Visit note: warehouse operator with 40 sites and its own fitters

They run and repair their own trucks, and want a driverless counterbalanced pallet stacker to carry pallets between line ends, floor stores and shelves. Many pallets stand on solid plinths, so only the forks may reach under the load.

**Load.** 1,200 kg at 600 mm from the fork face, lifted to a fork height of 2,905 mm in at most 35 s. Euro pallets, 1,200 × 800 × 144 mm, entered from the end: two openings 227.5 mm wide and 100 mm high, either side of a 145 mm block.

**Travel.** At least 1.1 m/s on level, dry concrete indoors. Fully laden, it must stop within 1 m once the brakes bite.

**Room.** Doors are 2.5 m high. Charging bays are 3.4 m long and 0.95 m wide, forks included. The goods lift allows 2.5 t for the empty truck.

**Power.** Their chargers are 24 V. One charge must last an eight-hour shift, with a third of it spent driving and 30 full-height lifts.

**People.** Staff walk in the same aisles, so ISO 3691-4 applies. They must be able to shunt the truck by hand, and to tow it clear when it is dead.

**Repairs.** Downtime and parts are on their own budget. A worn drive tyre must be changed with the drive unit left in the truck.

**Business.** 150 trucks a year. They'll pay about €70,000 each, which leaves us roughly €35,000 to build one.

**Our means.** We machine, weld, paint and assemble. Foundries, forges, moulders, stampers, gear cutters, sheet and profile shops, tube benders, printing bureaus and electronics houses are all within a day's drive.

---

## What the pallet does to the truck

The front wheels must stay behind the fork face, because of the plinths. A 170 mm wheel centred 90 mm back leaves 5 mm. The payload then tips the truck with 1,200 kg × 0.69 m = 828 kg m. A larger wheel would move its centre back and add to that lever.

The drive wheel stands 1,350 mm further back. I estimate 1,150 kg on the drive end unladen, so the truck resists with 1,150 × 1.35 = 1,553 kg m. Under full load 1,150 − 828/1.35 = 537 kg stays there for steering and grip.

## Ballast that earns its place

The goods lift caps the mass, so weight must sit far back or do a second job. Twelve lead-acid cells of 31 kg bring 372 kg and 540 Ah. Lithium cells would cost more, and steel would have to replace the lost weight. At this price lead wins.

Behind the battery lie three steel slabs of 80 mm, about 125 kg each, and six smaller ones flank the drive wheel. A cast counterweight would need a pattern; flame-cut S235 slabs need none.

## A mast that passes the door

With a single stage, the carriage's upper rollers, 490 mm up at rest, would have to climb to 3,310 mm inside fixed rails. The door forbids that. Three stages would be shorter than needed and add rails and rollers. Two stages stand 2,003 mm high when lowered, over the screw heads.

Two cylinders raise the inner mast by 1,410 mm, and two leaf chains double that to 2,820 mm at the forks, from 85 to 2,905 mm. Mast rails are S355 channel, 120 × 50 mm. The payload puts 11.8 kN × 0.855 m / 0.365 m / 2 = 13.8 kN on a carriage roller, about 15 kN with the forks; the rollers are rated 60 kN.

The mast doesn't tilt. It hangs on two trunnions, and the load presses its foot back onto shims, which set it plumb.

The forks are bought forgings on ISO 2328 class 2B bars. They span 140 to 240 mm from the centreline, inside openings that run from 72.5 to 300 mm. The heel sees 5.9 kN × 620 mm / 26,700 mm³ = 137 MPa.

## Twice the load on the cylinders

The chains double the travel, so the cylinders carry twice the load: 2 × 13.7 kN for payload, carriage and forks, plus 1.6 kN for the inner mast, makes 29 kN. Two 40 mm plungers at 135 bar give 2 × 1,257 mm² × 13.5 MPa × 0.9 = 30.5 kN.

One larger cylinder would stand in the middle, where chains and cables need to run, so there are two, behind the rails. Counted as a bare rod over its whole 3,050 mm, one buckles at 28 kN; the relief valve limits it to 19.5 kN. A bought 2.2 kW power unit gives 7.5 l/min, which lifts the forks at 100 mm/s.

## A gear case that turns under a still motor

Driving the two front wheels would put a motor and reducer into each 170 mm wheel. One steered drive wheel at the rear is simpler. If its motor turned with it, the power cables would flex at every corner. So the motor stands still and upright on a welded bracket, and the gear case swivels beneath it on a 220 mm bearing.

Spur gears of 17:68 and a bought bevel set of 6:45 give 30:1.

- **Traction:** rolling drag at 2% of 34 kN is 0.68 kN, or 83 N m at the 245 mm wheel. The 4.8 N m motor gives 4.8 × 30 × 0.94 = 135 N m.
- **Steering:** turning the wheel on the spot, unladen, takes about 0.6 × 10.8 kN × 19 mm = 123 N m. The gearmotor gives 38 × 5 × 0.95 = 180 N m, at 72°/s.

The case is sand-cast in ductile iron, because it must hold both gear stages and their oil in one body. Two sprung castors steady the drive end and leave most of its weight on the drive wheel.

## Stopping from the front

A brake on the motor alone gives 6 N m × 30 / 0.1225 m = 1.5 kN. With the drag taken low, at 0.5 kN, 3.47 t would need about 1.4 m to stop. More torque there would ask too much of a lightly loaded tyre. The front wheels carry 14.4 kN each, so each gets a 70 N m spring-applied brake in its hub: 2 × 70 / 0.085 = 1.65 kN more. The truck then slows at about 1.04 m/s², and stops in 0.8 m.

## Plate, bar and few tools

At 150 trucks a year, most made pieces are cut plate, folded sheet, sawn profile or turned bar. Chassis and masts are welded mainly from S355. Two S355 sills, 30 × 105 mm, tie the mast's cheeks back to the bulkhead under the battery.

Tools are bought only where they pay. The top cover is vacuum-formed ABS. The tiller head is two identical PA6-GF30 mouldings, so one mould makes 300 a year. The small light caps are printed.

## Eyes, cables and hoses

Two safety scanners look out of the rear corners, 150 mm above the floor, and a third looks ahead over the lowered forks. A lidar at the mast head navigates, and a camera finds the pallet. A short tiller serves for shunting.

Cables and the pump hose cross under the battery in a tray. The cylinder hoses hang in a U with bends of 85 mm radius; they may be bent to 75 mm. Two carriage cables run over a grooved pulley between the chains, and a spring takes up 50 mm each way.

## Building it, and opening it again

1. Weld and paint chassis, masts and carriage; fit wheels, castors and ballast.
2. Build and shim the drive unit on a bench, then bolt it in.
3. Fit controllers and pump, hang the outer mast, and lower in the inner mast with the carriage nested in it.
4. Reeve the chains, wire up, close the covers, and lower in the battery last.

The nose hatch opens on brake, steering and oil filler. With the scanner hood off and the wheel steered across, six screws free the drive wheel through a gate in the skirt. Each of the three brakes has release screws, and the nose carries a tow eye.

## Check against the brief

| Target | Verdict |
|---|---|
| 1,200 kg at 600 mm | Met standing on level ground: 828 against 1,553 kg m, or 858 with a pallet 25 mm off the heel; to be confirmed by weighing. Stops with the mast up: to be tested |
| Fork height 2,905 mm | Met |
| Full lift in 35 s | Met by calculation: 28 s |
| Euro pallet from the end | Met: both forks lie within the openings' width, and their tops, at 85 mm, 15 mm below the openings' upper edge |
| 1.1 m/s | Met: 1.28 m/s with the mast down; 0.3 m/s at most in manual mode, in tight turns, with the mast up or while a pallet hides the fork scanner |
| Stop within 1 m | 0.8 m calculated, with full grip and without the motor's own inertia; to be tested |
| 2.5 m door | Met: 2,250 mm to the aerial's tip |
| Bay 3.4 × 0.95 m | Met: 3,068 × 826 mm over screws and top cover |
| 2.5 t empty | The budget is 2.0 t; my piece-by-piece estimate is about 2.27 t, so the budget is missed and has to be reset; 0.23 t is left under the lift's limit; to be weighed |
| 24 V, one shift | 213 Ah driving + 98 control + 29 lifting = 340 of 432 usable; to be tested |
| ISO 3691-4 | Missed along the flanks: no scanner sees close beside the body |
| Shunting and towing | Shunting met; towing met with the drive wheel straight, but open for a truck that dies in a turn: the wheel has no trail, so the tow won't straighten it, and a way to turn it by hand has to be worked out and tested |
| Drive tyre with the unit in place | Met |
| €35,000 | Not costed: made pieces, bought units and shop hours must be priced before release; lead cells, flame-cut ballast and plate work serve it |

**Weak spots.** Horn and lights warn before each start, but the site must keep people clear of the flanks where the truck turns. Each flank needs a safety scanner of its own that looks along the body and stops the truck; its place within the charging bay's width and its inputs on the safety controller have to be worked out. A hard stop, forks first, with a full load at the top may tip the truck: a load centred 4 m up adds 1,200 kg × 1.04 / 9.81 × 4 m = 509 kg m, and the truck's own inertia takes most of the 216 that are left. From 0.3 m/s, its limit with the mast up, the truck brings 3,470 kg × 0.3² / 2 = 156 J into the stop. To tip, its centre of mass, about 2 m up and (1,553 − 828) / 3,470 = 0.21 m behind the front axle, must rise 11 mm, which takes about 370 J; so the drive wheel may lift, but should drop back. That needs a tilt test, and then stops from 0.3 m/s with the full load at the top and the truck tethered. The 6 mm skirt may yield if it hits a kerb: the blow at full speed has still to be calculated, and the skirt's lower edge stiffened if it doesn't hold.

I haven't yet put the flank scanners into the model that follows, and it can't be released until they are in.

design.py (build123d, millimetres) builds the pieces and their assembly, and ends with product, the parts list, where each made piece names the folder of its shop programs. Its other words: bodies: what moves as one, the first standing still; joins: how the copies of a body hold; joints: a tree, each at 0 in the pose drawn; stops: copies that meet at the end of a range; couples: gears, screws, belts and cables; rolls: how it runs on the floor; springs: their two ends; cables: drawn only; order: each copy with the way it comes from, and how far; show: about six seconds of the product at work; along: threaded on before the wire is fixed; carries: the load of its use; yearly: how many are made in a year; spec: the ratings, loads, sizes and flows of such a product; drives: what moves each axis; tools: tool points with their payload; unit: two parts of one bought reducer or screw. Part 1 of 6:

FILE: design.py
"""Driverless counterbalanced pallet stacker: 24 V, 1200 kg at 600 mm, two-stage mast, 2905 mm lift.

x points to the fork tips, z up; the origin is on the floor under the fork heel.
Chassis and mast plates are dimensioned from that datum, the drive unit from its steering axis, the tiller from its swivel.
"""
import math
from functools import cache

from build123d import *


UP, DOWN, FORE, AFT, FAR, NEAR = (0, 0, 1), (0, 0, -1), (1, 0, 0), (-1, 0, 0), (0, 1, 0), (0, -1, 0)
SIDES = (-1, 1)  # near, far; the far side is the near side's mirror image
PITCH = {3: 0.5, 4: 0.7, 5: 0.8, 6: 1, 8: 1.25, 10: 1.5, 12: 1.75, 16: 2, 18: 1.5}
CLEARANCE = {3: 3.4, 4: 4.5, 5: 5.5, 6: 6.6, 8: 9, 10: 11, 12: 13.5, 16: 17.5}
SEAT_FIT, DOWEL_FIT = 0.03, 0.02  # taken off a bore for a pressed ring (P7) and for a pressed pin
PANEL_HOLE = 22.3  # IEC 60947-5-1 push buttons
CLINCH_HOLE = 5.4  # self-clinching nuts M4, wherever a screw goes into 2 mm sheet

# Body
HALF, CLEAR, BODY_TOP = 400, 35, 905
BULK_X, BULK_T, SKIRT_T = -880, 12, 6
NOSE_X, NOSE_R, NOSE_LEAN = -1290, 370, 9
INSIDE = HALF - SKIRT_T
HATCH_TURN, HATCH_SPAN, HATCH_LAP, HATCH_T = (2, 38), (-610, -165), 24, 2  # two windows to brake, steering and oil filler: degrees round each corner, and ends along the leaning nose
WHEEL_GATE_TURN, WHEEL_GATE_SPAN = 16, (-980, -767)  # behind the scanner hood: the drive wheel, steered across, is unscrewed and drawn out flat
PANEL_X, PANEL_Z, PANEL_W, PANEL_H, PANEL_T = -1050, 512, 300, 665, 2
PANEL_HOLES = [(x, z) for x in (-137, 137) for z in (-319, 0, 319)]
DECK_T, DECK_X, DECK_HALF = 6, -1330, 398
DECK_TOP = BODY_TOP + DECK_T
LEDGE_L, LEDGE_W, LEDGE_T = 388, 30, 10
DECK_HOLES = [(x, s * (INSIDE - LEDGE_W / 2)) for x in (-930, -1240) for s in SIDES]
ACCESS_D = 16  # over the deck screws: deck, cover, console and tiller unplug and lift off as one
COVER_HALF, COVER_FRONT, COVER_RIM, COVER_TOP, COVER_T = 413, BULK_X + 10, 895, 950, 4  # the battery rises past its rim with 15 to spare
COVER_HOLES = [(x, s * y) for x, y in ((-935, 330), (-1500, 290)) for s in SIDES]
CONSOLE_X, CONSOLE_L, CONSOLE_HALF, CONSOLE_H, CONSOLE_T = -990, 280, 295, 95, 2
CONSOLE_SLOPE = math.degrees(math.atan2(CONSOLE_H - CONSOLE_T, CONSOLE_L))
CONSOLE_HOLES = [(x, s * 240) for x in (-16, -CONSOLE_L - 14) for s in SIDES]
DISPLAY_AT, KEY_AT, STOPS_AT = (-130, -60), (-105, 120), [(-105, s * 225) for s in SIDES]  # on the console's slope
DISPLAY_HOLES = [(x, y) for x in (-62, 62) for y in (-92, 92)]
BEACON_AT, COVER_PORT = (-1370, -250), (-1060, 60)
BUMPER_X, BUMPER_HALF, BUMPER_Z, BUMPER_TOP, BUMPER_T, SHELF_T = -1915, 330, 52, 310, 3, 10
SCANNER_X, SCANNER_Y, SCAN_Z = -1835, 262, 150
SCANNER_HOLES = [(x, y) for x in (-40, 40) for y in (-40, 40)]
BUMPER_HOLES, BUMPER_REAR_HOLES = (-1885, -1745), (-200, 200)
SLOT_H, SLOT_END, SLOT_WEB = 50, -1675, 40  # each scanner's slot runs unbroken round its corner; the other scanner sees behind the web between them
NOSE_PORT_Z, NOSE_PORT_D = 245, 28

# Chassis
WALL_X, WALL_T, WALL_TOP = -1215, 15, 620  # drive wall
FLOOR_T = 20
SLAB_X, SLAB_L, SLAB_W, SLAB_T, SLABS = -1053, 310, 720, 80, 3  # counterweight
SLAB_HOLES = [(-30, s * 110) for s in SIDES]
BALLAST_X, BALLAST_HALF, BALLAST_T, BALLASTS = -1475, 370, 100, 3  # two stacks of nose weights keep 500 kg on the drive end under full load
BALLAST_AISLE, NOSE_FLOOR_HALF, SWING_R = 135, 340, 195  # the way to the drive wheel; the room that the gear case turns in
BALLAST_HOLES, BALLAST_STUD = [(-1610, 190), (-1530, 290)], 340
SILL_TOP, CHEEK_T, CHEEK_BACK, CHEEK_FRONT = 145, 20, -540, -220
SILL_T, SILL_GAP = 30, 5  # the gap keeps the battery off the sill and its weld
BEAM_Y, BEAM_T = 282, 40
FRONT_X, FRONT_T, FRONT_TOP = -425, 15, 680
TUNNEL_W, TUNNEL_H, TUNNEL_Z = 200, 70, 100  # way for hose and cables under the battery
TRUNNION_X, TRUNNION_Z, TRUNNION_PCD, TRUNNION_D = -325, 590, 120, 40  # the mast hangs here and is bolted at its foot: a driverless stacker's doesn't tilt
LOAD_X, LOAD_D, LOAD_W, LOAD_HUB, LOAD_Y = -90, 170, 96, 140, BEAM_Y + BEAM_T / 2
LOAD_GAP, LOAD_CUP, LOAD_FLOOR, TOE_R = 2, 124, 56, 55  # from the beam to the wheel; the hollow for its brake, and how far from the beam that begins
LOAD_STUB, STUB_SEAT, STUB_JOURNAL, STUB_HEAD = 50, 50.06, 39.99, (60, 6)
LOAD_BEARING, LOAD_SEAT, CLIP_GROOVE = (40, 80, 45), 5, (83.5, 2.65)  # a sealed pair of taper rollers, how far from the beam it stands, and its circlip to DIN 472
LOAD_END = LOAD_SEAT + LOAD_BEARING[2]
BRAKE_BORE, BRAKE_WELL, WELL_Z, BRAKE_FACE, BRAKE_PIN_PCD = 30, 47, 81, 106, 108  # the wheel brake, keyed on the stub axle's end, and the pins that drive its discs
WHEEL_KEY_X, WHEEL_KEY_Z, WHEEL_KEY_L, STUB_BORE, STUB_THREAD = 11, 65, 25, 10, (WELL_Z + 2.15, WELL_Z + 16)  # the brake's lead runs through the stub axle
TOW_ALONG, TOW_L, TOW_H, TOW_T, TOW_HOLE = -618, 75, 64, 15, 25  # on the nose, above the scanner hood
CASTOR_X, CASTOR_Y, CASTOR_H, CASTOR_D, CASTOR_TRAIL = -1350, 272, 200, 150, 38
CASTOR_TRAVEL, CASTOR_CAN, CASTOR_SEAT, CASTOR_SPRING = [0, 15], 60, 264, 55  # each yields at 0.25 kN, and bears 0.37 at its upper stop, so that the drive wheel keeps its grip as it wears
CASTOR_HOLES = [(x, y) for x in (-40, 40) for y in (-52, 52)]

# Battery
BATTERY_X, TRAY_L, TRAY_HALF, TRAY_H, TRAY_T, LID_H, LID_BEVEL, LID_T = -648, 406, 376, 505, 4, 551, 42, 2
CELL_L, CELL_W, CELL_H, POST_H = 198, 119, 470, 14  # 6 PzS 540 to IEC 60254-2
CELLS = [(s * 99.5, (k - 2.5) * 123) for s in SIDES for k in range(6)]
POST_X = 50
LID_GATE = (95, -320, -268)  # its inner end and its sides: open to the front, so that the lid lifts off the leads for charging and watering
LID_PORTS = [(120, -307.5), (120, -280)]
EYE_Y, EYE_Z, EYE_D, HOOK_ROOM = 200, 500, 30, 60  # lifting eyes, and the notches for the hooks in the battery wall
VENT_Z, VENT_L, VENT_W, VENTS = 497, 40, 14, 13  # air the cells in use
PLUG_Y, PLUG_Z = -322, 610
OVERFLOW_AT, OVERFLOW_D = (50, 37), 12  # in each end of the tray

# Mast, as it stands lowered
RAIL_X, RAIL_D, RAIL_W, RAIL_T = -230, 120, 50, 15
RAIL_BACK, RAIL_FRONT = RAIL_X - RAIL_D / 2, RAIL_X + RAIL_D / 2
OUTER_Y, INNER_Y, CARRIAGE_Y = 260, 200, 140
FOOT_Z, FOOT_TOP, OUTER_TOP, INNER_Z, HEAD_Z, HEAD_T = 40, 60, 1960, 70, 1970, 25
SEAT_Z, TIE_Z, TOP_TIE_Z, TIE_T, TIE_BACK = 300, 730, 1740, 30, -420
MAST_BOLTS, MAST_HOLE, MAST_WASHER = [(s * 140, z) for s in SIDES for z in (110, 250)], 20, (13, 35, 5)  # 4 of room all round each bolt
MAST_SHIM, MAST_SHIM_W = 5, 50  # a pack of 0 to 10 behind each bolt takes up the weldments' errors, and sets the mast plumb or raked back: 0.14 degrees a millimetre
FOOT_X, FOOT_FACE = FRONT_X + MAST_SHIM, FRONT_X + MAST_SHIM + FRONT_T
HOOK_SEAT, HOOK_FLANK, HOOK_MOUTH, HOOK_ASIDE = TRUNNION_D + 0.2, 15, (60, -45), 5  # a milled seat over a flared mouth; room to the trunnion's shoulder
STROKE, RAISED = 1410, 70  # the inner mast's stroke, and how far up it stands; the forks go twice as far
INNER_ROLLERS, CARRIAGE_ROLLERS = (115, 525), (125, 490)  # 15 kN on a roller at rated load
ROLLER_D, ROLLER_W, STUB_D, STUB_COLLAR, PAD_T = 89.7, 24, 40, 12, 8.7  # rollers are picked by size for 0.3 of play in their channel
ROLLER_RIM = (-1.5, 30.5)  # 630 MPa on the track, where mast channel in S355 is allowed 750
INNER_TIES, INNER_TIE_H = (140, 1790), 80
FLAG_W, FLAG_REACH = 50, 200  # the upper tie's tongue damps the far limit switch in the first 140 of the stroke, the lower tie's the near one in the last 20
RAM_X, RAM_Y, RAM_OD, RAM_ID, ROD_D = -355, 220, 60, 50, 40
TUBE_Z, PISTON_Z, PISTON_H, GLAND_NOSE = 360, 370, 45, 40
GLAND_Z = PISTON_Z + PISTON_H + STROKE
TUBE_TOP = GLAND_Z + GLAND_NOSE
PULLEY_X, PULLEY_Z, PULLEY_R, PULLEY_Y, PULLEY_W, PULLEY_AXLE, LUG_T = -310, 1895, 55, 49, 30, 25, 15
SHEAVE_BEARING = (PULLEY_AXLE, 62, 25.4)  # 3305
CHAIN_D, WIRE_D, WIRE_Y = 14, 5, 6
CHAIN_BACK, CHAIN_FRONT = PULLEY_X - PULLEY_R, PULLEY_X + PULLEY_R
LUG_Y = (PULLEY_Y - 25, PULLEY_Y + 25)
KEEPER_D, KEEPER_L, KEEPER_R, KEEPER_TURN = 8, 60, 68, 50  # two pins across the cable pulley, 2.5 from its rim, keep slack cables in their grooves
CLAMP_T, CLAMP_W, CLAMP_H, CLAMP_SCREWS = 10, 44, 30, [(s * 16, 0) for s in SIDES]  # takes the pull of both carriage cables off their plugs
POST_T, POST_CLAMP_Z = 10, 290  # the clamp on the carriage
HANGER_T, HANGER_DROP, HANGER_EYE = 4, 70, 8  # the clamp on the rear strand, which a spring draws down over a slack loop
TENSION_WIRE, TENSION_D, TENSION_L, TENSION_X = 1.6, 16, 210, CHAIN_BACK + (CLAMP_T + HANGER_T) / 2  # 40 N as fitted, 21 to 58 over 50 each way
DUCT_AT, DUCT_W, DUCT_T, RISER_AT = (-395, 115), 30, 2, (-395, 165)
PORT_D, TOP_PORTS = 24, [DUCT_AT, (CHAIN_BACK, 0)]  # bushed cable ways through the crossmembers
TIE_PORTS = [(x, s * y) for x, y in (DUCT_AT, RISER_AT) for s in SIDES]
GUARD_HALF, GUARD_HOLES = 170, [(s * 80, z + TIE_T / 2) for s in SIDES for z in (TIE_Z, TOP_TIE_Z)]
LIGHT_X, LIGHT_Z, LIGHT_L, CAP_L = -215, 855, 1020, 24
LIGHT_HOLES, CAP_HOLE = (14, LIGHT_L - 14), 13
ARM_END, ARM_W, ARM_T = -785, 60, 5
BOX_X, BOX_L, BOX_HALF, BOX_H, BOX_T = -715, 170, 130, 168, 2
BOX_HOLES = [(-45, 0), (45, 0)]
HOOD_FRONT_HOLES, HOOD_REAR_HOLES = [(s * 100, 14) for s in SIDES], [(s * 100, BOX_H - 17) for s in SIDES]
LIDAR_AT, LIDAR_HOLES, LAMP_AT = (-5, 0), [(0, -35), (0, 35)], (-48, -95)
BOX_VENT = (25, -BOX_HALF, 80)
RADIO_AT, RADIO_HOLES = (0, 78), [(-52, 0), (52, 0)]
AERIAL_X, AERIAL_TOP = -400, 2250
LIMIT_X, LIMIT_Y, LIMIT_HOLES = -328, 125, [(0, -14), (0, 14)]  # 3 from the tongues, which lean away under load
MAST_STOP_Z, MAST_STOP_HOLES = 745, [(s * 38, 0) for s in SIDES]  # an emergency stop on each rail
FORK_SCANNER_X, FORK_SCAN_Z, TONGUE = -70, 110, 55  # looks ahead over the lowered forks, and under the load at travel height
FORK_SCANNER_HOLES, FORK_SCANNER_PLUG = [(x, y) for x in (-35, 35) for y in (-35, 35)], (-62, 40, 24)
REEL_X, REEL_HOLES = -215, [(-32, 0), (32, 0)]  # draw-wire encoder

# Carriage and forks, as they stand lowered
FORK_L, FORK_W, FORK_T, FORK_Y, FORK_TOP, HEEL_R = 1150, 100, 40, 190, 85, 20  # 140 MPa in the heel at 600 kg a fork, 420 in the proof test of ISO 2330
MOUNT_H, MOUNT_CLEAR, LIP_W, LIP_H, LIP_ANGLE, NOTCH_W = 407, 152, 16, 13, 20, 16  # fork mounting to ISO 2328, class 2B
BAR_T, BAR_H, BAR_HALF, BAR_SCREW = 40, 100, 355, (-20, -55)
BAR_LOW = FORK_TOP - FORK_T + MOUNT_CLEAR
BAR_TOP, BAR_BACK, CAMERA_Z = BAR_LOW + MOUNT_H, -FORK_T - BAR_T, BAR_LOW + BAR_H / 2
HOOK_T, LATCH_X = 25, -51
END_T, END_BACK, END_TOP, END_RIB_Z, END_RIB = 15, -150, 660, 375, 16
END_SCREWS = [(BAR_SCREW[0] - FORK_T, z) for z in (BAR_LOW - BAR_SCREW[1], BAR_TOP + BAR_SCREW[1])]
PLATE_T, ANCHOR_Z, ANCHOR_T, ANCHOR_FRONT = 20, 170, 25, -140
OVERTRAVEL = (20, 15)  # of the carriage, below and above the cylinders' stops: room for the chains' setting and stretch
SWITCH_Z, SWITCH_HOLES = 114, [(s * 20, 0) for s in SIDES]  # the pallet switch looks at the deck of a pallet, on the floor or on the forks
EYE_HOLES = [(s * 45, 0) for s in SIDES]
PALLET_X, PALLET_L, PALLET_W, PALLET_H, PALLET_GAP = 25, 1200, 800, 144, 100  # EPAL 1
LOAD_H = 2200

# Drive unit, from the floor under its steering axis
DRIVE_X, WHEEL_D, WHEEL_W, RIM_D, WHEEL_PCD = -1440, 245, 76, 190, 80
AXLE_Z = WHEEL_D / 2
MODULE, PINION_TEETH, GEAR_TEETH, BEVEL_RATIO = 2, 17, 68, 7.5
LAY_Y = MODULE * (PINION_TEETH + GEAR_TEETH) / 2
STEER_MODULE, STEER_TEETH, RING_TEETH = 3, 17, 85
STEER_Y = -STEER_MODULE * (STEER_TEETH + RING_TEETH) / 2
NOSE_FACE, DRUM_FACE, DRUM_D, DRUM_BORE, DRUM_PCD = -4, 122, 180, 148, 164
CASE_Z, CASE_FLOOR, CASE_TOP, CASE_R, LOBE_R, CASE_WALL = 254, 270, 302, 80, 92, 18
NECK_HALF, WEB_HALF, WEB_T, WEB_Y = 37, 76, 14, (50, 120)  # two webs carry the drum's moment out to the walls of the spur chamber
SHIM_T = 1  # a pack to DIN 988, made up to the measured parts between 0.5 and 1.5
LAY_SEAT, GEAR_Z, GEAR_W, SPUR_BACKLASH, STEER_BACKLASH = 207, 274, 22, 0.1, 0.15
LAY_BEARING = (25, 52, 16.25, 15, 13, 14)  # 30205 to ISO 355: bore, outside, width over all, of the cone and of the cup, contact angle
TOP_BEARING = (20, 47, 15.25, 14, 12, 13)  # 30204, likewise
CROWN_KEY_X, CROWN_KEY_Z, CROWN_KEY_L = 12.5, 93.5, 45
SEAL_TRACK, AXLE_JOURNAL, COVER_JOURNAL = (45, -6, 5.75), (35.02, 5.75, 24), (30.01, 118, 136)  # diameter and ends; n6 and m6, as the cones turn under their load
RING_Z, RING_T, SLEW_H, SLEW_BORE, SLEW_D, RING_PCD, SLEW_PCD = 330, 25, 28, 100, 220, 130, 200
SLEW_Z = RING_Z + RING_T
SHELF_Z = SLEW_Z + SLEW_H
MOTOR_Z = SHELF_Z + 25
SHELF_LOW, SHELF_TOP, SLEW_SEAT = SHELF_Z - 3, MOTOR_Z + 2, SLEW_D + 0.1  # the raw plate; the swivel bearing and both motors lie in milled recesses
SHELF_SEATS, CLAMP_HOLES = [(0, 232), (STEER_Y, 120)], [(x, s * y) for x, y in ((140, 90), (-105, 80)) for s in SIDES]
MOTOR_H, MOTOR_PILOT, STEER_PILOT, BRAKE_H = 235, 110, 60, 52
MOTOR_NECK, NECK_Z, SHAFT_END = 78, RING_Z + 18, (RING_Z - 10, RING_Z + 16)  # the motor's lower bearing lies in a neck, 73 above the mesh; the pinion sits on its shaft alone
MOTOR_KEY_Z, PINION_SEAL_Z, LID_PILOT = sum(SHAFT_END) / 2, RING_Z + 6, 68
BACK_T, BACK_HALF, BACK_Z, BACK_TOP, GUSSET_Y = 20, 150, 330, 590, 136
BACK_X = WALL_X - WALL_T - BACK_T - DRIVE_X
BRACKET_BOLTS = [(s * 95, z) for s in SIDES for z in (355, 560)]
STEER_HOLES = [(x, y) for x in (-34, 34) for y in (-34, 34)]
HOME_X = -STEER_MODULE * RING_TEETH / 2  # the tooth sensor stands over the pitch circle

# Tiller, from the deck on its swivel axis. It is short, and serves to shunt: in manual mode the truck creeps, and the scanners keep a field round the operator's feet.
TILLER_X, HINGE_X, HINGE_Z, TILT, SWIVEL = -1595, -10, 54, 65, 90
STEM_HALF, STEM_D, STEM_T, STEM_TOP = 22.5, 40, 3, 240
FOOT_HALF, FOOT_T, FOOT_BASE, STOP_D, STOP_UP, SWIVEL_PCD = 27, 4, 14, 8, 22, 94
SOLE_T, POST_D, HINGE_BORE = 8, 10, 12.07
GRIP_D, GRIP_T, GRIP_Y, GRIP_Z, GRIP_TOP, GRIP_R = 25, 2, 190, 212, 314, 45
SHELL_DEEP, SHELL_CROWN, SHELL_T, SHELL_DRAFT, SHELL_EDGE, POD_HALF, POD_TOP = 38, 1500, 3.5, 1.5, 12, 58, 345
SHELL_SIDE = [(33, 92, 17), (88, 152, 150), (150, 190, 200), (226, 206, 17), (222, 246, 17), (POD_HALF, 246, 10), (POD_HALF, POD_TOP, 17)]  # y, z, radius
SHELL_SCREWS, PEGS, PEG_D = [(48, 150), (-150, 220)], [(0, 135), (0, 220)], 8
CRADLE_Z, LUG_W, LUG_OUT = 232, 3, 2  # the rib that holds the stem's top; lugs that keep the switches from turning
TILT_SWITCH_Z, TILT_SWITCH_HOLES = 177, [(s * 18, 0) for s in SIDES]
BUTTONS, BUTTON_D, THROTTLE_Z = [(s * 26, 280) for s in SIDES], 16, 274  # lift and lower behind, horn in front
THROTTLE_TURN, THROTTLE_BASE, THROTTLE_PEG = 30, 3, 7.5

# Electrics and hydraulics, on a plate behind the bulkhead
PLATE_HALF, PLATE_Z, PLATE_H, SHEET_T = 350, 320, 560, 6
PLATE_X = BULK_X - BULK_T - SHEET_T
PLATE_HOLES = [(s * 335, z) for s in SIDES for z in (340, 680)]
CONTACTOR_PINS = {"in": (25, 12), "out": (-25, 12), "coil": (0, -20)}
SAFETY_SOCKETS = [
    ["contactors", "safe stop", "wheel brakes", "supply"],
    ["limit switches", "pallet switch", "fork scanner", "mast stops"],
    ["near scanner", "far scanner", "wheel encoder", "computer"],
    ["tiller", "steering angle", "console stops", "key"],
]
UNITS = {  # y, z of the middle; width, height, depth; terminals and sockets (y, z from the middle)
    "Main fuse": (0, 375, 130, 40, 40, {"in": (40, 0), "out": (-40, 0), "control": (0, 0)}),
    "Line contactor": (-150, 385, 90, 70, 70, CONTACTOR_PINS),
    "Safety contactor": (-280, 385, 90, 70, 70, CONTACTOR_PINS),
    "Pump controller": (-240, 530, 170, 120, 60, {"B+": (-60, -35), "M+": (-20, -35), "M-": (20, -35), "B-": (60, -35), "valve": (-20, 35), "safe stop": (10, 35), "logic": (35, 35), "CAN": (60, 35)}),
    "Traction controller": (-10, 530, 210, 150, 70, {"B+": (-80, -45), "B-": (-40, -45), "U": (0, -45), "V": (40, -45), "W": (80, -45), "safe stop": (-80, 10), "logic": (-80, 45),
                                                     "encoder": (-48, 45), "CAN": (-16, 45), "throttle": (16, 45), "brake": (80, 45)}),
    "Steering controller": (215, 530, 150, 110, 50, {"supply": (-45, -30), "motor": (45, -30), "CAN": (-45, 30), "logic": (-15, 30), "safe stop": (15, 30), "encoder": (45, 30)}),
    "Steering fuse": (100, 645, 56, 36, 30, {"in": (-16, 0), "out": (16, 0)}),
    "Converter fuse": (170, 447, 56, 36, 30, {"in": (-16, 0), "out": (16, 0)}),
    "Converter": (200, 385, 140, 70, 45, {"in": (-45, 0), "enable": (0, 0), "out": (45, 0)}),
    "Safety controller": (-220, 760, 180, 110, 75, {name: (44 * k - 66, 26 * row - 39) for row, names in enumerate(SAFETY_SOCKETS) for k, name in enumerate(names)}),
    "Computer": (10, 770, 200, 150, 65, {"CAN": (-70, -45), "height": (-25, -45), "signals": (25, -45), "supply": (70, -45), "safety": (-70, 45), "tiller": (-25, 45), "display": (25, 45), "network": (70, 45)}),
    "Network switch": (230, 820, 150, 60, 45, {"computer": (-54, 0), "mast head": (-18, 0), "camera": (18, 0), "supply": (54, 0)}),
    "Horn": (-20, 650, 80, 40, 35, {"in": (0, 0)}),
}
UNIT_EAR, UNIT_BASE = 9, 5
BOARD_AT, BOARD_W, BOARD_H, BOARD_T, BOARD_GAP = (215, 690), 110, 70, 1.6, 10
BOARD_HOLES = [(x, y) for x in (-50, 50) for y in (-30, 30)]
BOARD_PLUGS = [(-24, 24), (-12, -24), (12, -24), (36, -24), (-36, -24), (24, 24)]  # supply, two light strips, horn, lamps, computer
PUMP_Y, PUMP_Z, PUMP_HOLES = -275, 560, (-41, 41)
VALVE_Z, VALVE_L = SEAT_Z - 0.5, 42
TEE_APART, TEE_Z = 45, VALVE_Z - VALVE_L  # all five ports look down, and each cylinder's hose hangs between two of them in a U
HOSE_END, HOSE_BEND = 55, 85  # the stiff length of a swaged end; DN6 and DN8 hose to EN 857 bends to 75 and 85


def ring_of(count, pcd, start=0):
    """Points spaced evenly round a pitch circle."""
    return [(pcd / 2 * math.cos(math.radians(start + 360 * k / count)), pcd / 2 * math.sin(math.radians(start + 360 * k / count))) for k in range(count)]


def at_z(points, z, x=0, y=0):
    return [(x + u, y + v, z) for u, v in points]


def at_y(points, y, x=0, z=0):
    return [(x + u, y, z + v) for u, v in points]


def at_x(points, x, y=0, z=0):
    return [(x, y + u, z + v) for u, v in points]


def nose_x(y, z, gap=0):
    """Where the leaning nose, or a surface that gap outside it, passes y at the height z."""
    lean, across = math.radians(NOSE_LEAN), max(abs(y) - (HALF - NOSE_R), 0)
    return NOSE_X - (BODY_TOP - z) * math.tan(lean) - math.sqrt((NOSE_R + gap) ** 2 - across**2) / math.cos(lean)


def unit_holes(name):
    y, z, w, h = UNITS[name][:4]
    return [(s * (w / 2 + UNIT_EAR), s * (h / 2 - 10)) for s in SIDES]


CASE_SCREWS = ring_of(3, 2 * CASE_R - CASE_WALL, 270)[:1] + [(s * 61.5, -35.5) for s in SIDES] + [(s * x, LAY_Y + y) for s in SIDES for x, y in ((82, -7), (41.5, 72))]
CASE_DOWEL_HOLE = 5.99  # m6 in H7: a tighter pin would crack the iron
CASE_DOWELS = [(s * 72, LAY_Y + 41.5) for s in SIDES]
BRAKE_PINS = ring_of(6, BRAKE_PIN_PCD)
TRUNNION_HOLES, DRUM_HOLES, WHEEL_HOLES = ring_of(4, TRUNNION_PCD, 45), ring_of(6, DRUM_PCD), ring_of(6, WHEEL_PCD, 30)
RING_HOLES, SLEW_HOLES, MOTOR_HOLES = ring_of(6, RING_PCD), ring_of(8, SLEW_PCD, 22.5), ring_of(4, SLEW_PCD, 45)
BRAKE_HOLES, ENCODER_HOLES = ring_of(3, 112), ring_of(2, 66, 90)
DRAIN, FILLER = (0, 62), (0, 150)  # low in the drum cover; in the lid, under the breather
LEVEL, LEVEL_FACE = (0, LAY_Y + LOBE_R - 2, GEAR_Z + GEAR_W / 2), 18  # the level plug's spot face: a litre of oil reaches the middle of the spur gears
SWIVEL_HOLES, SENSOR_HOLES = ring_of(3, SWIVEL_PCD), ring_of(2, 58, 90)
SWIVEL_STOPS = [(FOOT_HALF + POST_D / 2, s * 34) for s in SIDES]
TILT_STOPS = [
    (HINGE_X + STEM_D / 2 + STOP_D / 2, HINGE_Z + STOP_UP),
    (HINGE_X - (STEM_D + STOP_D) / 2 * math.cos(math.radians(TILT)) - STOP_UP * math.sin(math.radians(TILT)),
     HINGE_Z - (STEM_D + STOP_D) / 2 * math.sin(math.radians(TILT)) + STOP_UP * math.cos(math.radians(TILT))),
]
SLOPE = Plane((0, 0, CONSOLE_H), x_dir=Vector(FORE).rotate(Axis.Y, -CONSOLE_SLOPE), z_dir=Vector(UP).rotate(Axis.Y, -CONSOLE_SLOPE))
LEAN = Plane((NOSE_X, 0, BODY_TOP), x_dir=Vector(FORE).rotate(Axis.Y, NOSE_LEAN), z_dir=Vector(UP).rotate(Axis.Y, NOSE_LEAN))


def on_nose(side, turn, along, r=NOSE_R):
    """A place that faces out of a corner of the nose, so many degrees round from its middle."""
    way = Vector(AFT).rotate(Axis.Z, -side * turn)
    return LEAN.location * Plane(Vector(0, side * (HALF - NOSE_R), along) + way * r, x_dir=UP, z_dir=way).location


TOW_EYE = LEAN.location * Pos(-NOSE_R, 0, TOW_ALONG)
HATCH_SCREWS = [on_nose(s, HATCH_TURN[1] + 2, along, NOSE_R + HATCH_T) for s in SIDES for along in (HATCH_SPAN[0], sum(HATCH_SPAN) / 2, HATCH_SPAN[1])]


# ---------------------------------------------------------------- features


def block(x0, x1, y0, y1, z0, z1, mode=Mode.ADD):
    with Locations(((x0 + x1) / 2, (y0 + y1) / 2, (z0 + z1) / 2)):
        Box(abs(x1 - x0), abs(y1 - y0), abs(z1 - z0), mode=mode)


def boss(points, way, d, length, mode=Mode.ADD):
    with Locations(*[Plane(p, z_dir=way) for p in points]):
        Cylinder(d / 2, length, align=(Align.CENTER, Align.CENTER, Align.MIN), mode=mode)


def drill(points, way, d, depth):
    boss(points, way, d, depth, Mode.SUBTRACT)


def sink(points, way, d, tip=0, angle=90):
    """A cone from d down to tip: a countersink, a lead-in or a drill's point."""
    with Locations(*[Plane(p, z_dir=way) for p in points]):
        Cone(d / 2, tip / 2, (d - tip) / 2 / math.tan(math.radians(angle / 2)), align=(Align.CENTER, Align.CENTER, Align.MIN), mode=Mode.SUBTRACT)


def tap_blind(points, way, d, depth):
    """A blind thread, with the core hole drilled three pitches further."""
    core, deep = d - PITCH[d], depth + 3 * PITCH[d]
    drill(points, way, d, depth)
    drill(points, way, core, deep)
    sink([Vector(p) + Vector(way) * deep for p in points], way, core, angle=118)


def hexagon(point, way, flats, length, mode=Mode.ADD):
    with BuildSketch(Plane(point, z_dir=way)) as sketch:
        RegularPolygon(flats / 2, 6, major_radius=False)
    extrude(sketch.sketch, length, dir=way, mode=mode)


def outline(points, plane=Plane.XY):
    """A polygon; a third number rounds that corner."""
    with BuildSketch(plane) as sketch:
        Polygon(*[p[:2] for p in points], align=None)
        for x, y, r in (p for p in points if len(p) > 2):
            fillet(sketch.vertices().sort_by_distance((x, y, 0))[0], r)
    return sketch.sketch


def mirrored(side, k=1):
    """A whole outline from one side of it; k is the coordinate that changes its sign."""
    return side + [tuple(-c if i == k else c for i, c in enumerate(p)) for p in side[::-1]]


def oblong(u0, u1, v0, v1, r, plane=Plane.XY):
    with BuildSketch(plane) as sketch:
        with Locations(((u0 + u1) / 2, (v0 + v1) / 2)):
            RectangleRounded(abs(u1 - u0), abs(v1 - v0), r)
    return sketch.sketch


def turned(points, edge=0.5):
    """The half section (r, z) of a round piece, every square outside corner chamfered as a lead-in."""
    area = sum(a[0] * b[1] - b[0] * a[1] for a, b in zip(points, points[1:] + points[:1]))
    corners = []
    for before, here, after in zip(points[-1:] + points[:-1], points, points[1:] + points[:1]):
        a, b = Vector(here) - Vector(before), Vector(after) - Vector(here)
        if edge and here[0] and abs(a.dot(b)) < 1e-6 and a.cross(b).Z * area > 0 and min(a.length, b.length) >= 3 * edge:
            corners += [tuple(Vector(here) - a.normalized() * edge)[:2], tuple(Vector(here) + b.normalized() * edge)[:2]]
        else:
            corners.append(here)
    return outline(corners, Plane.XZ)


def flange(a, b, out, up, t, r, angle, shape):
    """A bend and its flange on the edge a-b of a sheet's inner face: it leaves along out and turns toward up.
    shape is the flat's length, or its outline (along the edge, away from it). Gives the far edge and its directions."""
    a, b, out, up = map(Vector, (a, b, out, up))
    along, axis = (b - a).normalized(), Axis(a + up * r, out.cross(up))
    if not isinstance(shape, list):
        shape = [(0, 0), ((b - a).length, 0), ((b - a).length, shape), (0, shape)]
    revolve(Face(Wire.make_polygon([a, b, b - up * t, a - up * t])), axis, angle)
    turn = Axis((0, 0, 0), axis.direction)
    out, inward = out.rotate(turn, angle), up.rotate(turn, angle)
    root = axis.position - inward * r
    extrude(Face(Wire.make_polygon([root + along * u + out * v for u, v in shape])), t, dir=-inward)
    tip = root + out * max(v for u, v in shape)
    return tip, tip + (b - a), out, inward


def toothed(module, teeth, z, turn, backlash):
    """An involute wheel of 20 degrees, with the root that the hob leaves; a tooth stands at turn degrees."""
    pitch, angle = module * teeth / 2, math.radians(20)
    base, root, tip = pitch * math.cos(angle), pitch - 1.25 * module, pitch + module
    involute = lambda a: math.tan(a) - a
    corner = math.pi * module / 4 + backlash / 2 - 1.25 * module * math.tan(angle)

    def half(r):
        flank = (math.pi * module / 2 - backlash) / (2 * pitch) + involute(angle) - involute(math.acos(min(base / r, 1)))
        run = math.sqrt(max(r * r - root * root, 0))
        fillet = math.pi / teeth - corner / pitch - abs(math.atan2(run, root) - run / pitch)
        if pitch * math.sin(angle) ** 2 < 1.25 * module:
            return fillet + 0.02 * module / r if r < base else min(flank, fillet)
        return fillet if run < 1.25 * module / math.tan(angle) else flank

    radii, edges = [root + (tip - root) * f for f in (0, 0.09, 0.25, 0.6, 1)], []
    spot = lambda r, a: (r * math.cos(a), r * math.sin(a), z)
    for k in range(teeth):
        mid = math.radians(turn) + 2 * math.pi * k / teeth
        rise, fall = [spot(r, mid - half(r)) for r in radii], [spot(r, mid + half(r)) for r in reversed(radii)]
        edges += [Edge.make_three_point_arc(*rise[:3]), Edge.make_three_point_arc(*rise[2:]), Edge.make_line(rise[4], fall[0])]
        edges += [Edge.make_three_point_arc(*fall[:3]), Edge.make_three_point_arc(*fall[2:]), Edge.make_line(fall[4], spot(root, mid + 2 * math.pi / teeth - half(root)))]
    return Face(Wire(edges))


def d_shape(front, middle, half, r, z):
    """The plan of deck and top cover: square in front, half round behind."""
    with BuildSketch(Plane.XY.offset(z)) as sketch:
        with BuildLine():
            Polyline((middle, -half), (front, -half), (front, half), (middle, half))
            ThreePointArc((middle, half), (middle - half, 0), (middle, -half))
        make_face()
        fillet(sketch.vertices().group_by(Axis.X)[-1], r)
    return sketch.sketch


def round_the_nose(back, half, z, gap, plane):
    """A plate from back up to the nose, which it follows: outside it, or with a negative gap inside."""
    flat, edge = HALF - NOSE_R, lambda y: (nose_x(y, z, gap), y)
    with BuildSketch(plane) as sketch:
        with BuildLine():
            Polyline(edge(-half), (back, -half), (back, half), edge(half))
            ThreePointArc(edge(half), edge(0.62 * half), edge(flat))
            Line(edge(flat), edge(-flat))
            ThreePointArc(edge(-flat), edge(-0.62 * half), edge(-half))
        make_face()
    return sketch.sketch


def lobed(small, large, z):
    """The gear case's plan: a circle about the steering axis, one about the lay shaft, and their tangents."""
    sine = (large - small) / LAY_Y
    cosine = math.sqrt(1 - sine**2)
    low, high = [(s * small * cosine, -small * sine) for s in SIDES], [(s * large * cosine, LAY_Y - large * sine) for s in SIDES]
    with BuildSketch(Plane.XY.offset(z)) as sketch:
        with BuildLine():
            ThreePointArc(low[0], (0, -small), low[1])
            Line(low[1], high[1])
            ThreePointArc(high[1], (0, LAY_Y + large), high[0])
            Line(high[0], low[0])
        make_face()
    return sketch.sketch


def key_seat(plane, length, width):
    with BuildSketch(plane) as sketch:
        SlotOverall(length, width)
    return sketch.sketch


# ---------------------------------------------------------------- chassis


@cache
def nose_opening(one, other, span):
    """A window in the nose between two edges (side, degrees), which stand square to the sheet."""
    reach = 60
    corners = [LEAN.to_local_coords(on_nose(*edge, 0, NOSE_R + way * reach).position) for edge, way in ((one, -1), (one, 1), (other, 1), (other, -1))]
    with BuildPart() as part:
        extrude(outline([(p.X, p.Y) for p in corners], LEAN.offset(span[0])), span[1] - span[0], dir=LEAN.z_dir)
        fillet(part.edges().filter_by(lambda e: abs(e.length - 2 * reach) < 0.01), 12)
    return part.part


def drill_hatch_holes(d):
    with Locations(*HATCH_SCREWS):
        Cylinder(d / 2, 4 * SKIRT_T, mode=Mode.SUBTRACT)


@cache
def make_skirt():
    openings = [nose_opening((s, HATCH_TURN[0]), (s, HATCH_TURN[1]), HATCH_SPAN) for s in SIDES] + [nose_opening((-1, WHEEL_GATE_TURN), (1, WHEEL_GATE_TURN), WHEEL_GATE_SPAN)]
    with BuildPart() as former:
        plan = outline([(800, -HALF), (800, HALF), (-NOSE_R, HALF, NOSE_R), (-NOSE_R, -HALF, NOSE_R)], LEAN.offset(200))
        extrude(plan, 1400, dir=-LEAN.z_dir)
        block(-2000, BULK_X, -500, 500, CLEAR, BODY_TOP, Mode.INTERSECT)
    skin = [f for f in former.faces() if abs(f.normal_at().Z) < 0.9 and f.normal_at().X < 0.9]
    with BuildPart() as part:
        add(Solid.thicken(Shell(skin), -SKIRT_T))
        extrude(oblong(PANEL_X - 120, PANEL_X + 120, 310, 815, 15, Plane.XZ), HALF, both=True, mode=Mode.SUBTRACT)  # service openings
        add(openings, mode=Mode.SUBTRACT)
        drill(at_y(PANEL_HOLES, -HALF, PANEL_X, PANEL_Z), FAR, 5, 2 * HALF)
        drill([(nose_x(0, NOSE_PORT_Z), 0, NOSE_PORT_Z)], LEAN.x_dir, NOSE_PORT_D, SKIRT_T + 1)
        drill_hatch_holes(5)
    return part.part


def tunnel(x):
    return oblong(-TUNNEL_W / 2, TUNNEL_W / 2, TUNNEL_Z - TUNNEL_H / 2, TUNNEL_Z + TUNNEL_H / 2, 15, Plane.YZ.offset(x))


@cache
def make_bulkhead():
    with BuildPart() as part:
        block(-BULK_T, 0, -INSIDE, INSIDE, CLEAR, BODY_TOP)
        extrude(tunnel(0), BULK_T, dir=AFT, mode=Mode.SUBTRACT)
        drill(at_x(PLATE_HOLES, 0), AFT, 8, BULK_T)
    return part.part


@cache
def make_floor():
    half = (BULK_X - BULK_T - WALL_X) / 2
    with BuildPart() as part:
        block(-half, half, -INSIDE + 15, INSIDE - 15, 0, FLOOR_T)
        drill(at_z(SLAB_HOLES, 0, SLAB_X - WALL_X - half), UP, 16, FLOOR_T)
    return part.part


@cache
def make_nose_floor():
    with BuildPart() as part:
        extrude(round_the_nose(BALLAST_X, NOSE_FLOOR_HALF, CLEAR + FLOOR_T, -SKIRT_T - 0.25, Plane.XY), FLOOR_T, dir=UP)
        drill([(DRIVE_X, 0, 0)], UP, 2 * SWING_R, FLOOR_T)
        drill(at_z(mirrored(BALLAST_HOLES), 0), UP, 16, FLOOR_T)
    return part.part


@cache
def make_nose_weight():
    """A slab of the far stack; those of the near one are turned over."""
    with BuildPart() as part:
        extrude(round_the_nose(BALLAST_X, BALLAST_HALF, CLEAR + FLOOR_T + BALLASTS * BALLAST_T, -SKIRT_T - 5, Plane.XY), BALLAST_T, dir=UP)
        block(BUMPER_X, BALLAST_X, -HALF, BALLAST_AISLE, 0, BALLAST_T, Mode.SUBTRACT)
        drill([(DRIVE_X, 0, 0)], UP, 2 * SWING_R, BALLAST_T)
        drill(at_z(BALLAST_HOLES, 0), UP, 18.5, BALLAST_T)
    return part.part


@cache
def make_cable_tray():
    """Carries hose and cables under the battery; z = 0 on its floor."""
    t, r = 3, 3
    length, y = FRONT_X - FRONT_T - BULK_X, TUNNEL_W / 2 - r
    with BuildPart() as part:
        block(0, length, -y, y, -t, 0)
        for s in SIDES:
            flange((0, s * y, 0), (length, s * y, 0), (0, s, 0), UP, t, r, 90, TUNNEL_H - r)
    return part.part


@cache
def make_drive_wall():
    with BuildPart() as part:
        block(-WALL_T, 0, -INSIDE, INSIDE, CLEAR, WALL_TOP)
        drill(at_x(BRACKET_BOLTS, 0), AFT, CLEARANCE[16], WALL_T)
        drill([(0, PUMP_Y + y, PUMP_Z) for y in PUMP_HOLES], AFT, CLEARANCE[10], WALL_T)
        extrude(oblong(175, 245, 400, 470, 20, Plane.YZ), WALL_T, dir=AFT, mode=Mode.SUBTRACT)
    return part.part


@cache
def make_beam(bored=True):
    """Runs under the battery, which its step holds off the bulkhead, and carries a load wheel on its toe: there are no legs under the forks."""
    step, toe, axle = BATTERY_X - TRAY_L / 2 - 3, LOAD_X + TOE_R, (LOAD_X, -BEAM_T / 2, LOAD_D / 2)
    with BuildPart() as part:
        side = [(BULK_X, CLEAR), (toe, CLEAR, 25), (toe, SILL_TOP, TOE_R), (step, SILL_TOP), (step, SILL_TOP + 25), (step - 12, SILL_TOP + 45), (BULK_X, SILL_TOP + 45)]
        extrude(outline(side, Plane.XZ), BEAM_T / 2, both=True)
        if bored:
            drill([axle], FAR, LOAD_STUB, BEAM_T)
    return part.part


@cache
def make_cheek():
    with BuildPart() as part:
        side = [(CHEEK_BACK, CLEAR), (CHEEK_FRONT, CLEAR, 25), (CHEEK_FRONT, 690, 20), (-455, 670, 25), (CHEEK_BACK, SILL_TOP)]
        extrude(outline(side, Plane.XZ), CHEEK_T / 2, both=True)
        drill(at_y(TRUNNION_HOLES, -CHEEK_T / 2, TRUNNION_X, TRUNNION_Z), FAR, CLEARANCE[12], CHEEK_T)
        drill([(TRUNNION_X, -CHEEK_T / 2, TRUNNION_Z)], FAR, 25, CHEEK_T)
    return part.part


@cache
def make_sill():
    """Carries the mast's moment back to the bulkhead. The cheek laps over its front end.
    Fillets: 14 down the cheek's back edge, 10 along the lap's top, 12 down the battery wall."""
    with BuildPart() as part:
        block(BULK_X, FRONT_X - FRONT_T, -SILL_T / 2, SILL_T / 2, CLEAR, SILL_TOP - SILL_GAP)
    return part.part


PLUG_HOLES = [(PLUG_Y + s * 18, PLUG_Z - 72) for s in SIDES]


@cache
def make_battery_wall():
    with BuildPart() as part:
        block(-FRONT_T, 0, CHEEK_T - HALF, HALF - CHEEK_T, CLEAR, FRONT_TOP)
        for s in SIDES:
            block(-FRONT_T, 0, s * (BEAM_Y - BEAM_T / 2 - 0.5), s * (BEAM_Y + BEAM_T / 2 + 0.5), CLEAR, SILL_TOP, Mode.SUBTRACT)
            room = oblong(s * EYE_Y - HOOK_ROOM / 2, s * EYE_Y + HOOK_ROOM / 2, SILL_TOP + EYE_Z - 40, FRONT_TOP + 40, 15, Plane.YZ)
            extrude(room, FRONT_T, dir=AFT, mode=Mode.SUBTRACT)
        extrude(tunnel(0), FRONT_T, dir=AFT, mode=Mode.SUBTRACT)
        drill(at_x(MAST_BOLTS, 0), AFT, 12, FRONT_T)
        drill(at_x(PLUG_HOLES, 0), AFT, 6, FRONT_T)
    return part.part


@cache
def make_castor_plate():
    back, front, half = -60, WALL_X - WALL_T - CASTOR_X, INSIDE - CASTOR_Y
    with BuildPart() as part:
        extrude(outline([(back, -70, 10), (front, -70), (front, half), (back + 20, half), (back, half - 20)]), 12)
        drill(at_z(CASTOR_HOLES, 0), UP, 8, 12)
        drill([(0, 0, 0)], UP, CASTOR_CAN + 2, 12)
    return part.part


@cache
def make_ledge():
    middle = BULK_X - BULK_T - LEDGE_L / 2
    with BuildPart() as part:
        Box(LEDGE_L, LEDGE_W, LEDGE_T)
        drill([(x - middle, 0, LEDGE_T / 2) for x, y in DECK_HOLES[::2]], DOWN, 8, LEDGE_T)
    return part.part


@cache
def make_scanner_shelf():
    half = BUMPER_HALF - BUMPER_T
    with BuildPart() as part:
        extrude(round_the_nose(BUMPER_X + BUMPER_T, half, BUMPER_Z, 0.1, Plane.XY), SHELF_T)
        for s in SIDES:
            drill(at_z(SCANNER_HOLES, 0, SCANNER_X, s * SCANNER_Y), UP, CLEARANCE[5], SHELF_T)
            tap_blind([(x, s * half, SHELF_T / 2) for x in BUMPER_HOLES], (0, -s, 0), 5, 11)
        tap_blind([(BUMPER_X + BUMPER_T, y, SHELF_T / 2) for y in BUMPER_REAR_HOLES], FORE, 5, 11)
    return part.part


@cache
def make_tow_eye():
    """x = 0 on the nose. With the brakes' release screws turned in, a dead truck rolls at 0.5 kN."""
    y = TOW_H / 2
    with BuildPart() as part:
        extrude(outline([(0, -y), (0, y), (-TOW_L, y - 4, 24), (-TOW_L, 4 - y, 24)], Plane.XZ), TOW_T / 2, both=True)
        drill([(y - 2 - TOW_L, -TOW_T / 2, 0)], FAR, TOW_HOLE, TOW_T)
    return part.part


@cache
def make_stub_axle():
    """z = 0 on the beam's outer face. From inside: head, press seat with its lead-in, the bearing's journal, the brake's keyed seat, M20 x 1.5."""
    r, head, journal, end = STUB_SEAT / 2, STUB_HEAD[0] / 2, STUB_JOURNAL / 2, BRAKE_BORE / 2 - 0.01
    back, bore, (neck, tip) = -BEAM_T - STUB_HEAD[1], STUB_BORE / 2, STUB_THREAD
    with BuildPart() as part:
        side = [(bore, back), (head, back), (head, -BEAM_T), (r - 0.5, -BEAM_T), (r - 0.5, 2 - BEAM_T), (r, 2 - BEAM_T), (r, -2), (r - 0.4, -0.5), (journal + 1, -0.5), (journal, 1.5),
                (journal, LOAD_END - 1), (end, LOAD_END - 1), (end, WELL_Z - 1), (8.8, WELL_Z - 1), (8.8, neck), (10, neck), (10, tip), (bore, tip)]
        revolve(turned(side), Axis.Z)
        extrude(key_seat(Plane((WHEEL_KEY_X, 0, WHEEL_KEY_Z), x_dir=UP, z_dir=FORE), WHEEL_KEY_L, 8), 6, dir=FORE, mode=Mode.SUBTRACT)  # DIN 6885
    return part.part


@cache
def make_load_hub():
    """z = 0 on the beam's outer face; the bearing stands between a shoulder and a circlip, the brake lies in the hollow, and its discs slide on six pins."""
    r, cup, rim, end = (LOAD_BEARING[1] - 2 * SEAT_FIT) / 2, LOAD_CUP / 2, LOAD_HUB / 2, LOAD_GAP + LOAD_W
    with BuildPart() as part:
        revolve(turned([(36, LOAD_GAP), (rim, LOAD_GAP), (rim, end), (cup, end), (cup, LOAD_FLOOR + 1), (cup - 1, LOAD_FLOOR), (r, LOAD_FLOOR), (r, LOAD_SEAT), (36, LOAD_SEAT)]), Axis.Z)
        drill([(0, 0, LOAD_END)], UP, *CLIP_GROOVE)
        dowel_holes(at_z(BRAKE_PINS, LOAD_FLOOR), DOWN, 6 - DOWEL_FIT)
    return part.part


@cache
def make_sleeve(bore, d, length):
    with BuildPart() as part:
        revolve(turned([(bore / 2, 0), (d / 2, 0), (d / 2, length), (bore / 2, length)]), Axis.Z)
    return part.part


def make_load_spacer():
    return make_sleeve(42, 64, LOAD_SEAT)

@cache
def make_end_cap(d, t, screw, recess=0):
    """Holds a ring on its shaft's end, under a countersunk screw."""
    head, hole = 1.12 * screw, CLEARANCE[screw] / 2
    with BuildPart() as part:
        revolve(turned([(hole, 0), (d / 2, 0), (d / 2, t), *[(head, t)] * bool(recess), (head, t - recess), (hole, t - recess - head + hole)]), Axis.Z)
    return part.part


def make_shaft_cap():
    return make_end_cap(32, 6, 6)


def make_axle_cap():
    return make_end_cap(40, 8, 10)


PAD_WEAR = 2


def make_thrust_pad():
    """Faced to suit the welded mast, which sets 0.3 of side play; its screw lies below the wear allowance."""
    return make_end_cap(50, PAD_T, 8, PAD_WEAR)


@cache
def make_trunnion():
    """z points inward from the cheek's inner face; the mast's hook hangs on the far end."""
    hook = HALF - CHEEK_T - OUTER_Y
    shoulder = hook - PLATE_T - HOOK_ASIDE
    with BuildPart() as part:
        side = [(0, -CHEEK_T), (12.45, -CHEEK_T), (12.45, 0), (TRUNNION_PCD / 2 + 15, 0), (TRUNNION_PCD / 2 + 15, 20), (30, 20), (30, shoulder), (TRUNNION_D / 2, shoulder), (TRUNNION_D / 2, hook - 2), (0, hook - 2)]
        revolve(turned(side, 1), Axis.Z)
        drill(at_z(TRUNNION_HOLES, 0), UP, 12, 20)
    return part.part


@cache
def make_counterweight():
    x, y = SLAB_L / 2, SLAB_W / 2
    with BuildPart() as part:
        notch = TUNNEL_W / 2 + 10
        extrude(outline([(-x, -y, 20), (x, -y, 20), (x, -notch, 10), (x - 110, -notch, 20), (x - 110, notch, 20), (x, notch, 10), (x, y, 20), (-x, y, 20)]), SLAB_T)
        drill(at_z(SLAB_HOLES, 0), UP, 18.5, SLAB_T)
    return part.part


# ---------------------------------------------------------------- covers


@cache
def make_side_panel():
    with BuildPart() as part:
        extrude(oblong(-PANEL_W / 2, PANEL_W / 2, -PANEL_H / 2, PANEL_H / 2, 6, Plane.XZ), PANEL_T / 2, both=True)
        drill(at_y(PANEL_HOLES, -PANEL_T / 2), FAR, CLEARANCE[5], PANEL_T)
    return part.part


@cache
def make_nose_hatch():
    flat, (low, high) = HALF - NOSE_R, (HATCH_SPAN[0] - HATCH_LAP, HATCH_SPAN[1] + HATCH_LAP)
    with BuildPart() as part:
        extrude(outline(mirrored([(-NOSE_R, flat), (-NOSE_R - HATCH_T, flat)]), LEAN.offset(low)), high - low, dir=LEAN.z_dir)
        extrude(oblong(-TOW_T - 3, TOW_T + 3, -TOW_H, TOW_H / 2 + 10, 8, Plane(TOW_EYE.position, x_dir=FAR, z_dir=LEAN.x_dir)), -HATCH_T, mode=Mode.SUBTRACT)
        for s in SIDES:
            flange(on_nose(s, 0, low).position, on_nose(s, 0, high).position, (0, s, 0), LEAN.x_dir, HATCH_T, NOSE_R, HATCH_TURN[1] + 3, 10)
        drill_hatch_holes(CLEARANCE[5])
    return part.part


@cache
def make_deck():
    with BuildPart() as part:
        extrude(d_shape(BULK_X - 2, DECK_X, DECK_HALF, 16, 0), DECK_T)
        for window in ((-1200, -960, -300, 362), (-1450, -1270, -295, 295)):  # reach to the wiring and the brake
            extrude(oblong(*window, 15), DECK_T, mode=Mode.SUBTRACT)
        with BuildSketch():  # warm air leaves under the cover's overhang
            with Locations((DECK_X, 0)), PolarLocations(DECK_HALF - 22, 5, 144, 90):
                SlotOverall(90, 10, rotation=90)
        extrude(amount=DECK_T, mode=Mode.SUBTRACT)
        drill(at_z(DECK_HOLES, 0), UP, CLEARANCE[8], DECK_T)
        drill(at_z(COVER_HOLES, 0) + at_z(SWIVEL_HOLES, 0, TILLER_X), UP, 6, DECK_T)
        drill([(TILLER_X, 0, 0)], UP, 70.4, DECK_T)
    return part.part


@cache
def cover_body(inset, below=0):
    """The top cover's outside, or what lies inset under it, drawn on below its rim: 5 degrees of draft."""
    grow = below * math.tan(math.radians(5)) - inset
    rim, top = COVER_RIM - below, COVER_TOP - inset
    lean = (top - rim) * math.tan(math.radians(5))
    with BuildPart() as part:
        loft([d_shape(COVER_FRONT + g, DECK_X, COVER_HALF + g, 26 + g, z) for g, z in ((grow, rim), (grow - lean, top))], ruled=True)
        fillet(part.edges().group_by(Axis.Z)[-1], 18 - inset)
    return part.part


CONSOLE_ON_COVER = at_z(CONSOLE_HOLES, COVER_TOP, CONSOLE_X)
COVER_PORTS = [(at_z(COVER_HOLES, COVER_TOP), CLEARANCE[6]), (CONSOLE_ON_COVER, CLEARANCE[4]), (at_z([BEACON_AT], COVER_TOP), PANEL_HOLE),
               (at_z(DECK_HOLES, COVER_TOP), ACCESS_D), (at_z([COVER_PORT], COVER_TOP), 70), ([(TILLER_X, 0, COVER_TOP)], 124)]


@cache
def make_top_cover():
    outside, room = cover_body(0), cover_body(COVER_T, 5)
    with BuildPart() as part:
        add(outside)
        add(room, mode=Mode.SUBTRACT)
        for points, d in COVER_PORTS:
            drill(points, DOWN, d, COVER_T)
    return part.part


@cache
def make_console():
    """The wedge on the top cover; its origin is the middle of its front face's foot."""
    t, r, slope = CONSOLE_T, 2, math.radians(CONSOLE_SLOPE)
    half, down, fore = CONSOLE_HALF - t - r, -SLOPE.z_dir, SLOPE.x_dir
    front, rear = (t + r) * math.tan(math.pi / 4 + slope / 2), CONSOLE_L / math.cos(slope) - r * math.tan(slope / 2)
    under = lambda u, y: SLOPE.from_local_coords((-u, y, -t))
    with BuildPart() as part:
        extrude(outline([(-rear, -half), (-front, -half), (-front, half), (-rear, half)], SLOPE), t, dir=down)
        face = flange(under(front, 3 - half), under(front, half - 3), fore, down, t, r, 90 + CONSOLE_SLOPE, CONSOLE_H - front - t - r)
        flange(*face, t, r, 90, 22)
        flange(under(rear, -half) - down * t, under(rear, half) - down * t, -fore, -down, t, r, CONSOLE_SLOPE, 26)
        first, last = front + 3, rear - 45
        drop = lambda u: (CONSOLE_H - u * math.sin(slope) - 0.5) / math.cos(slope) - t - r
        corner = (CONSOLE_H - 0.5) * math.sin(slope)
        for s in SIDES:
            side = [(0, 0), (last - first, 0), (last - first, drop(last)), (corner + 1 - first, drop(corner + 1)), (0, first / math.tan(slope) - t - r - 3)]
            flange(under(first, s * half), under(last, s * half), (0, s, 0), down, t, r, 90, side)
        drill(at_z(CONSOLE_HOLES, 0), UP, CLINCH_HOLE, t)
        on_slope = lambda points, u=0, v=0: [SLOPE.from_local_coords((x + u, y + v, 0)) for x, y in points]
        drill(on_slope([KEY_AT, *STOPS_AT]), down, PANEL_HOLE, t)
        drill(on_slope(DISPLAY_HOLES, *DISPLAY_AT), down, CLINCH_HOLE, t)
        extrude(oblong(DISPLAY_AT[0] - 53, DISPLAY_AT[0] + 53, DISPLAY_AT[1] - 83, DISPLAY_AT[1] + 83, 3, SLOPE), t, dir=down, mode=Mode.SUBTRACT)
    return part.part
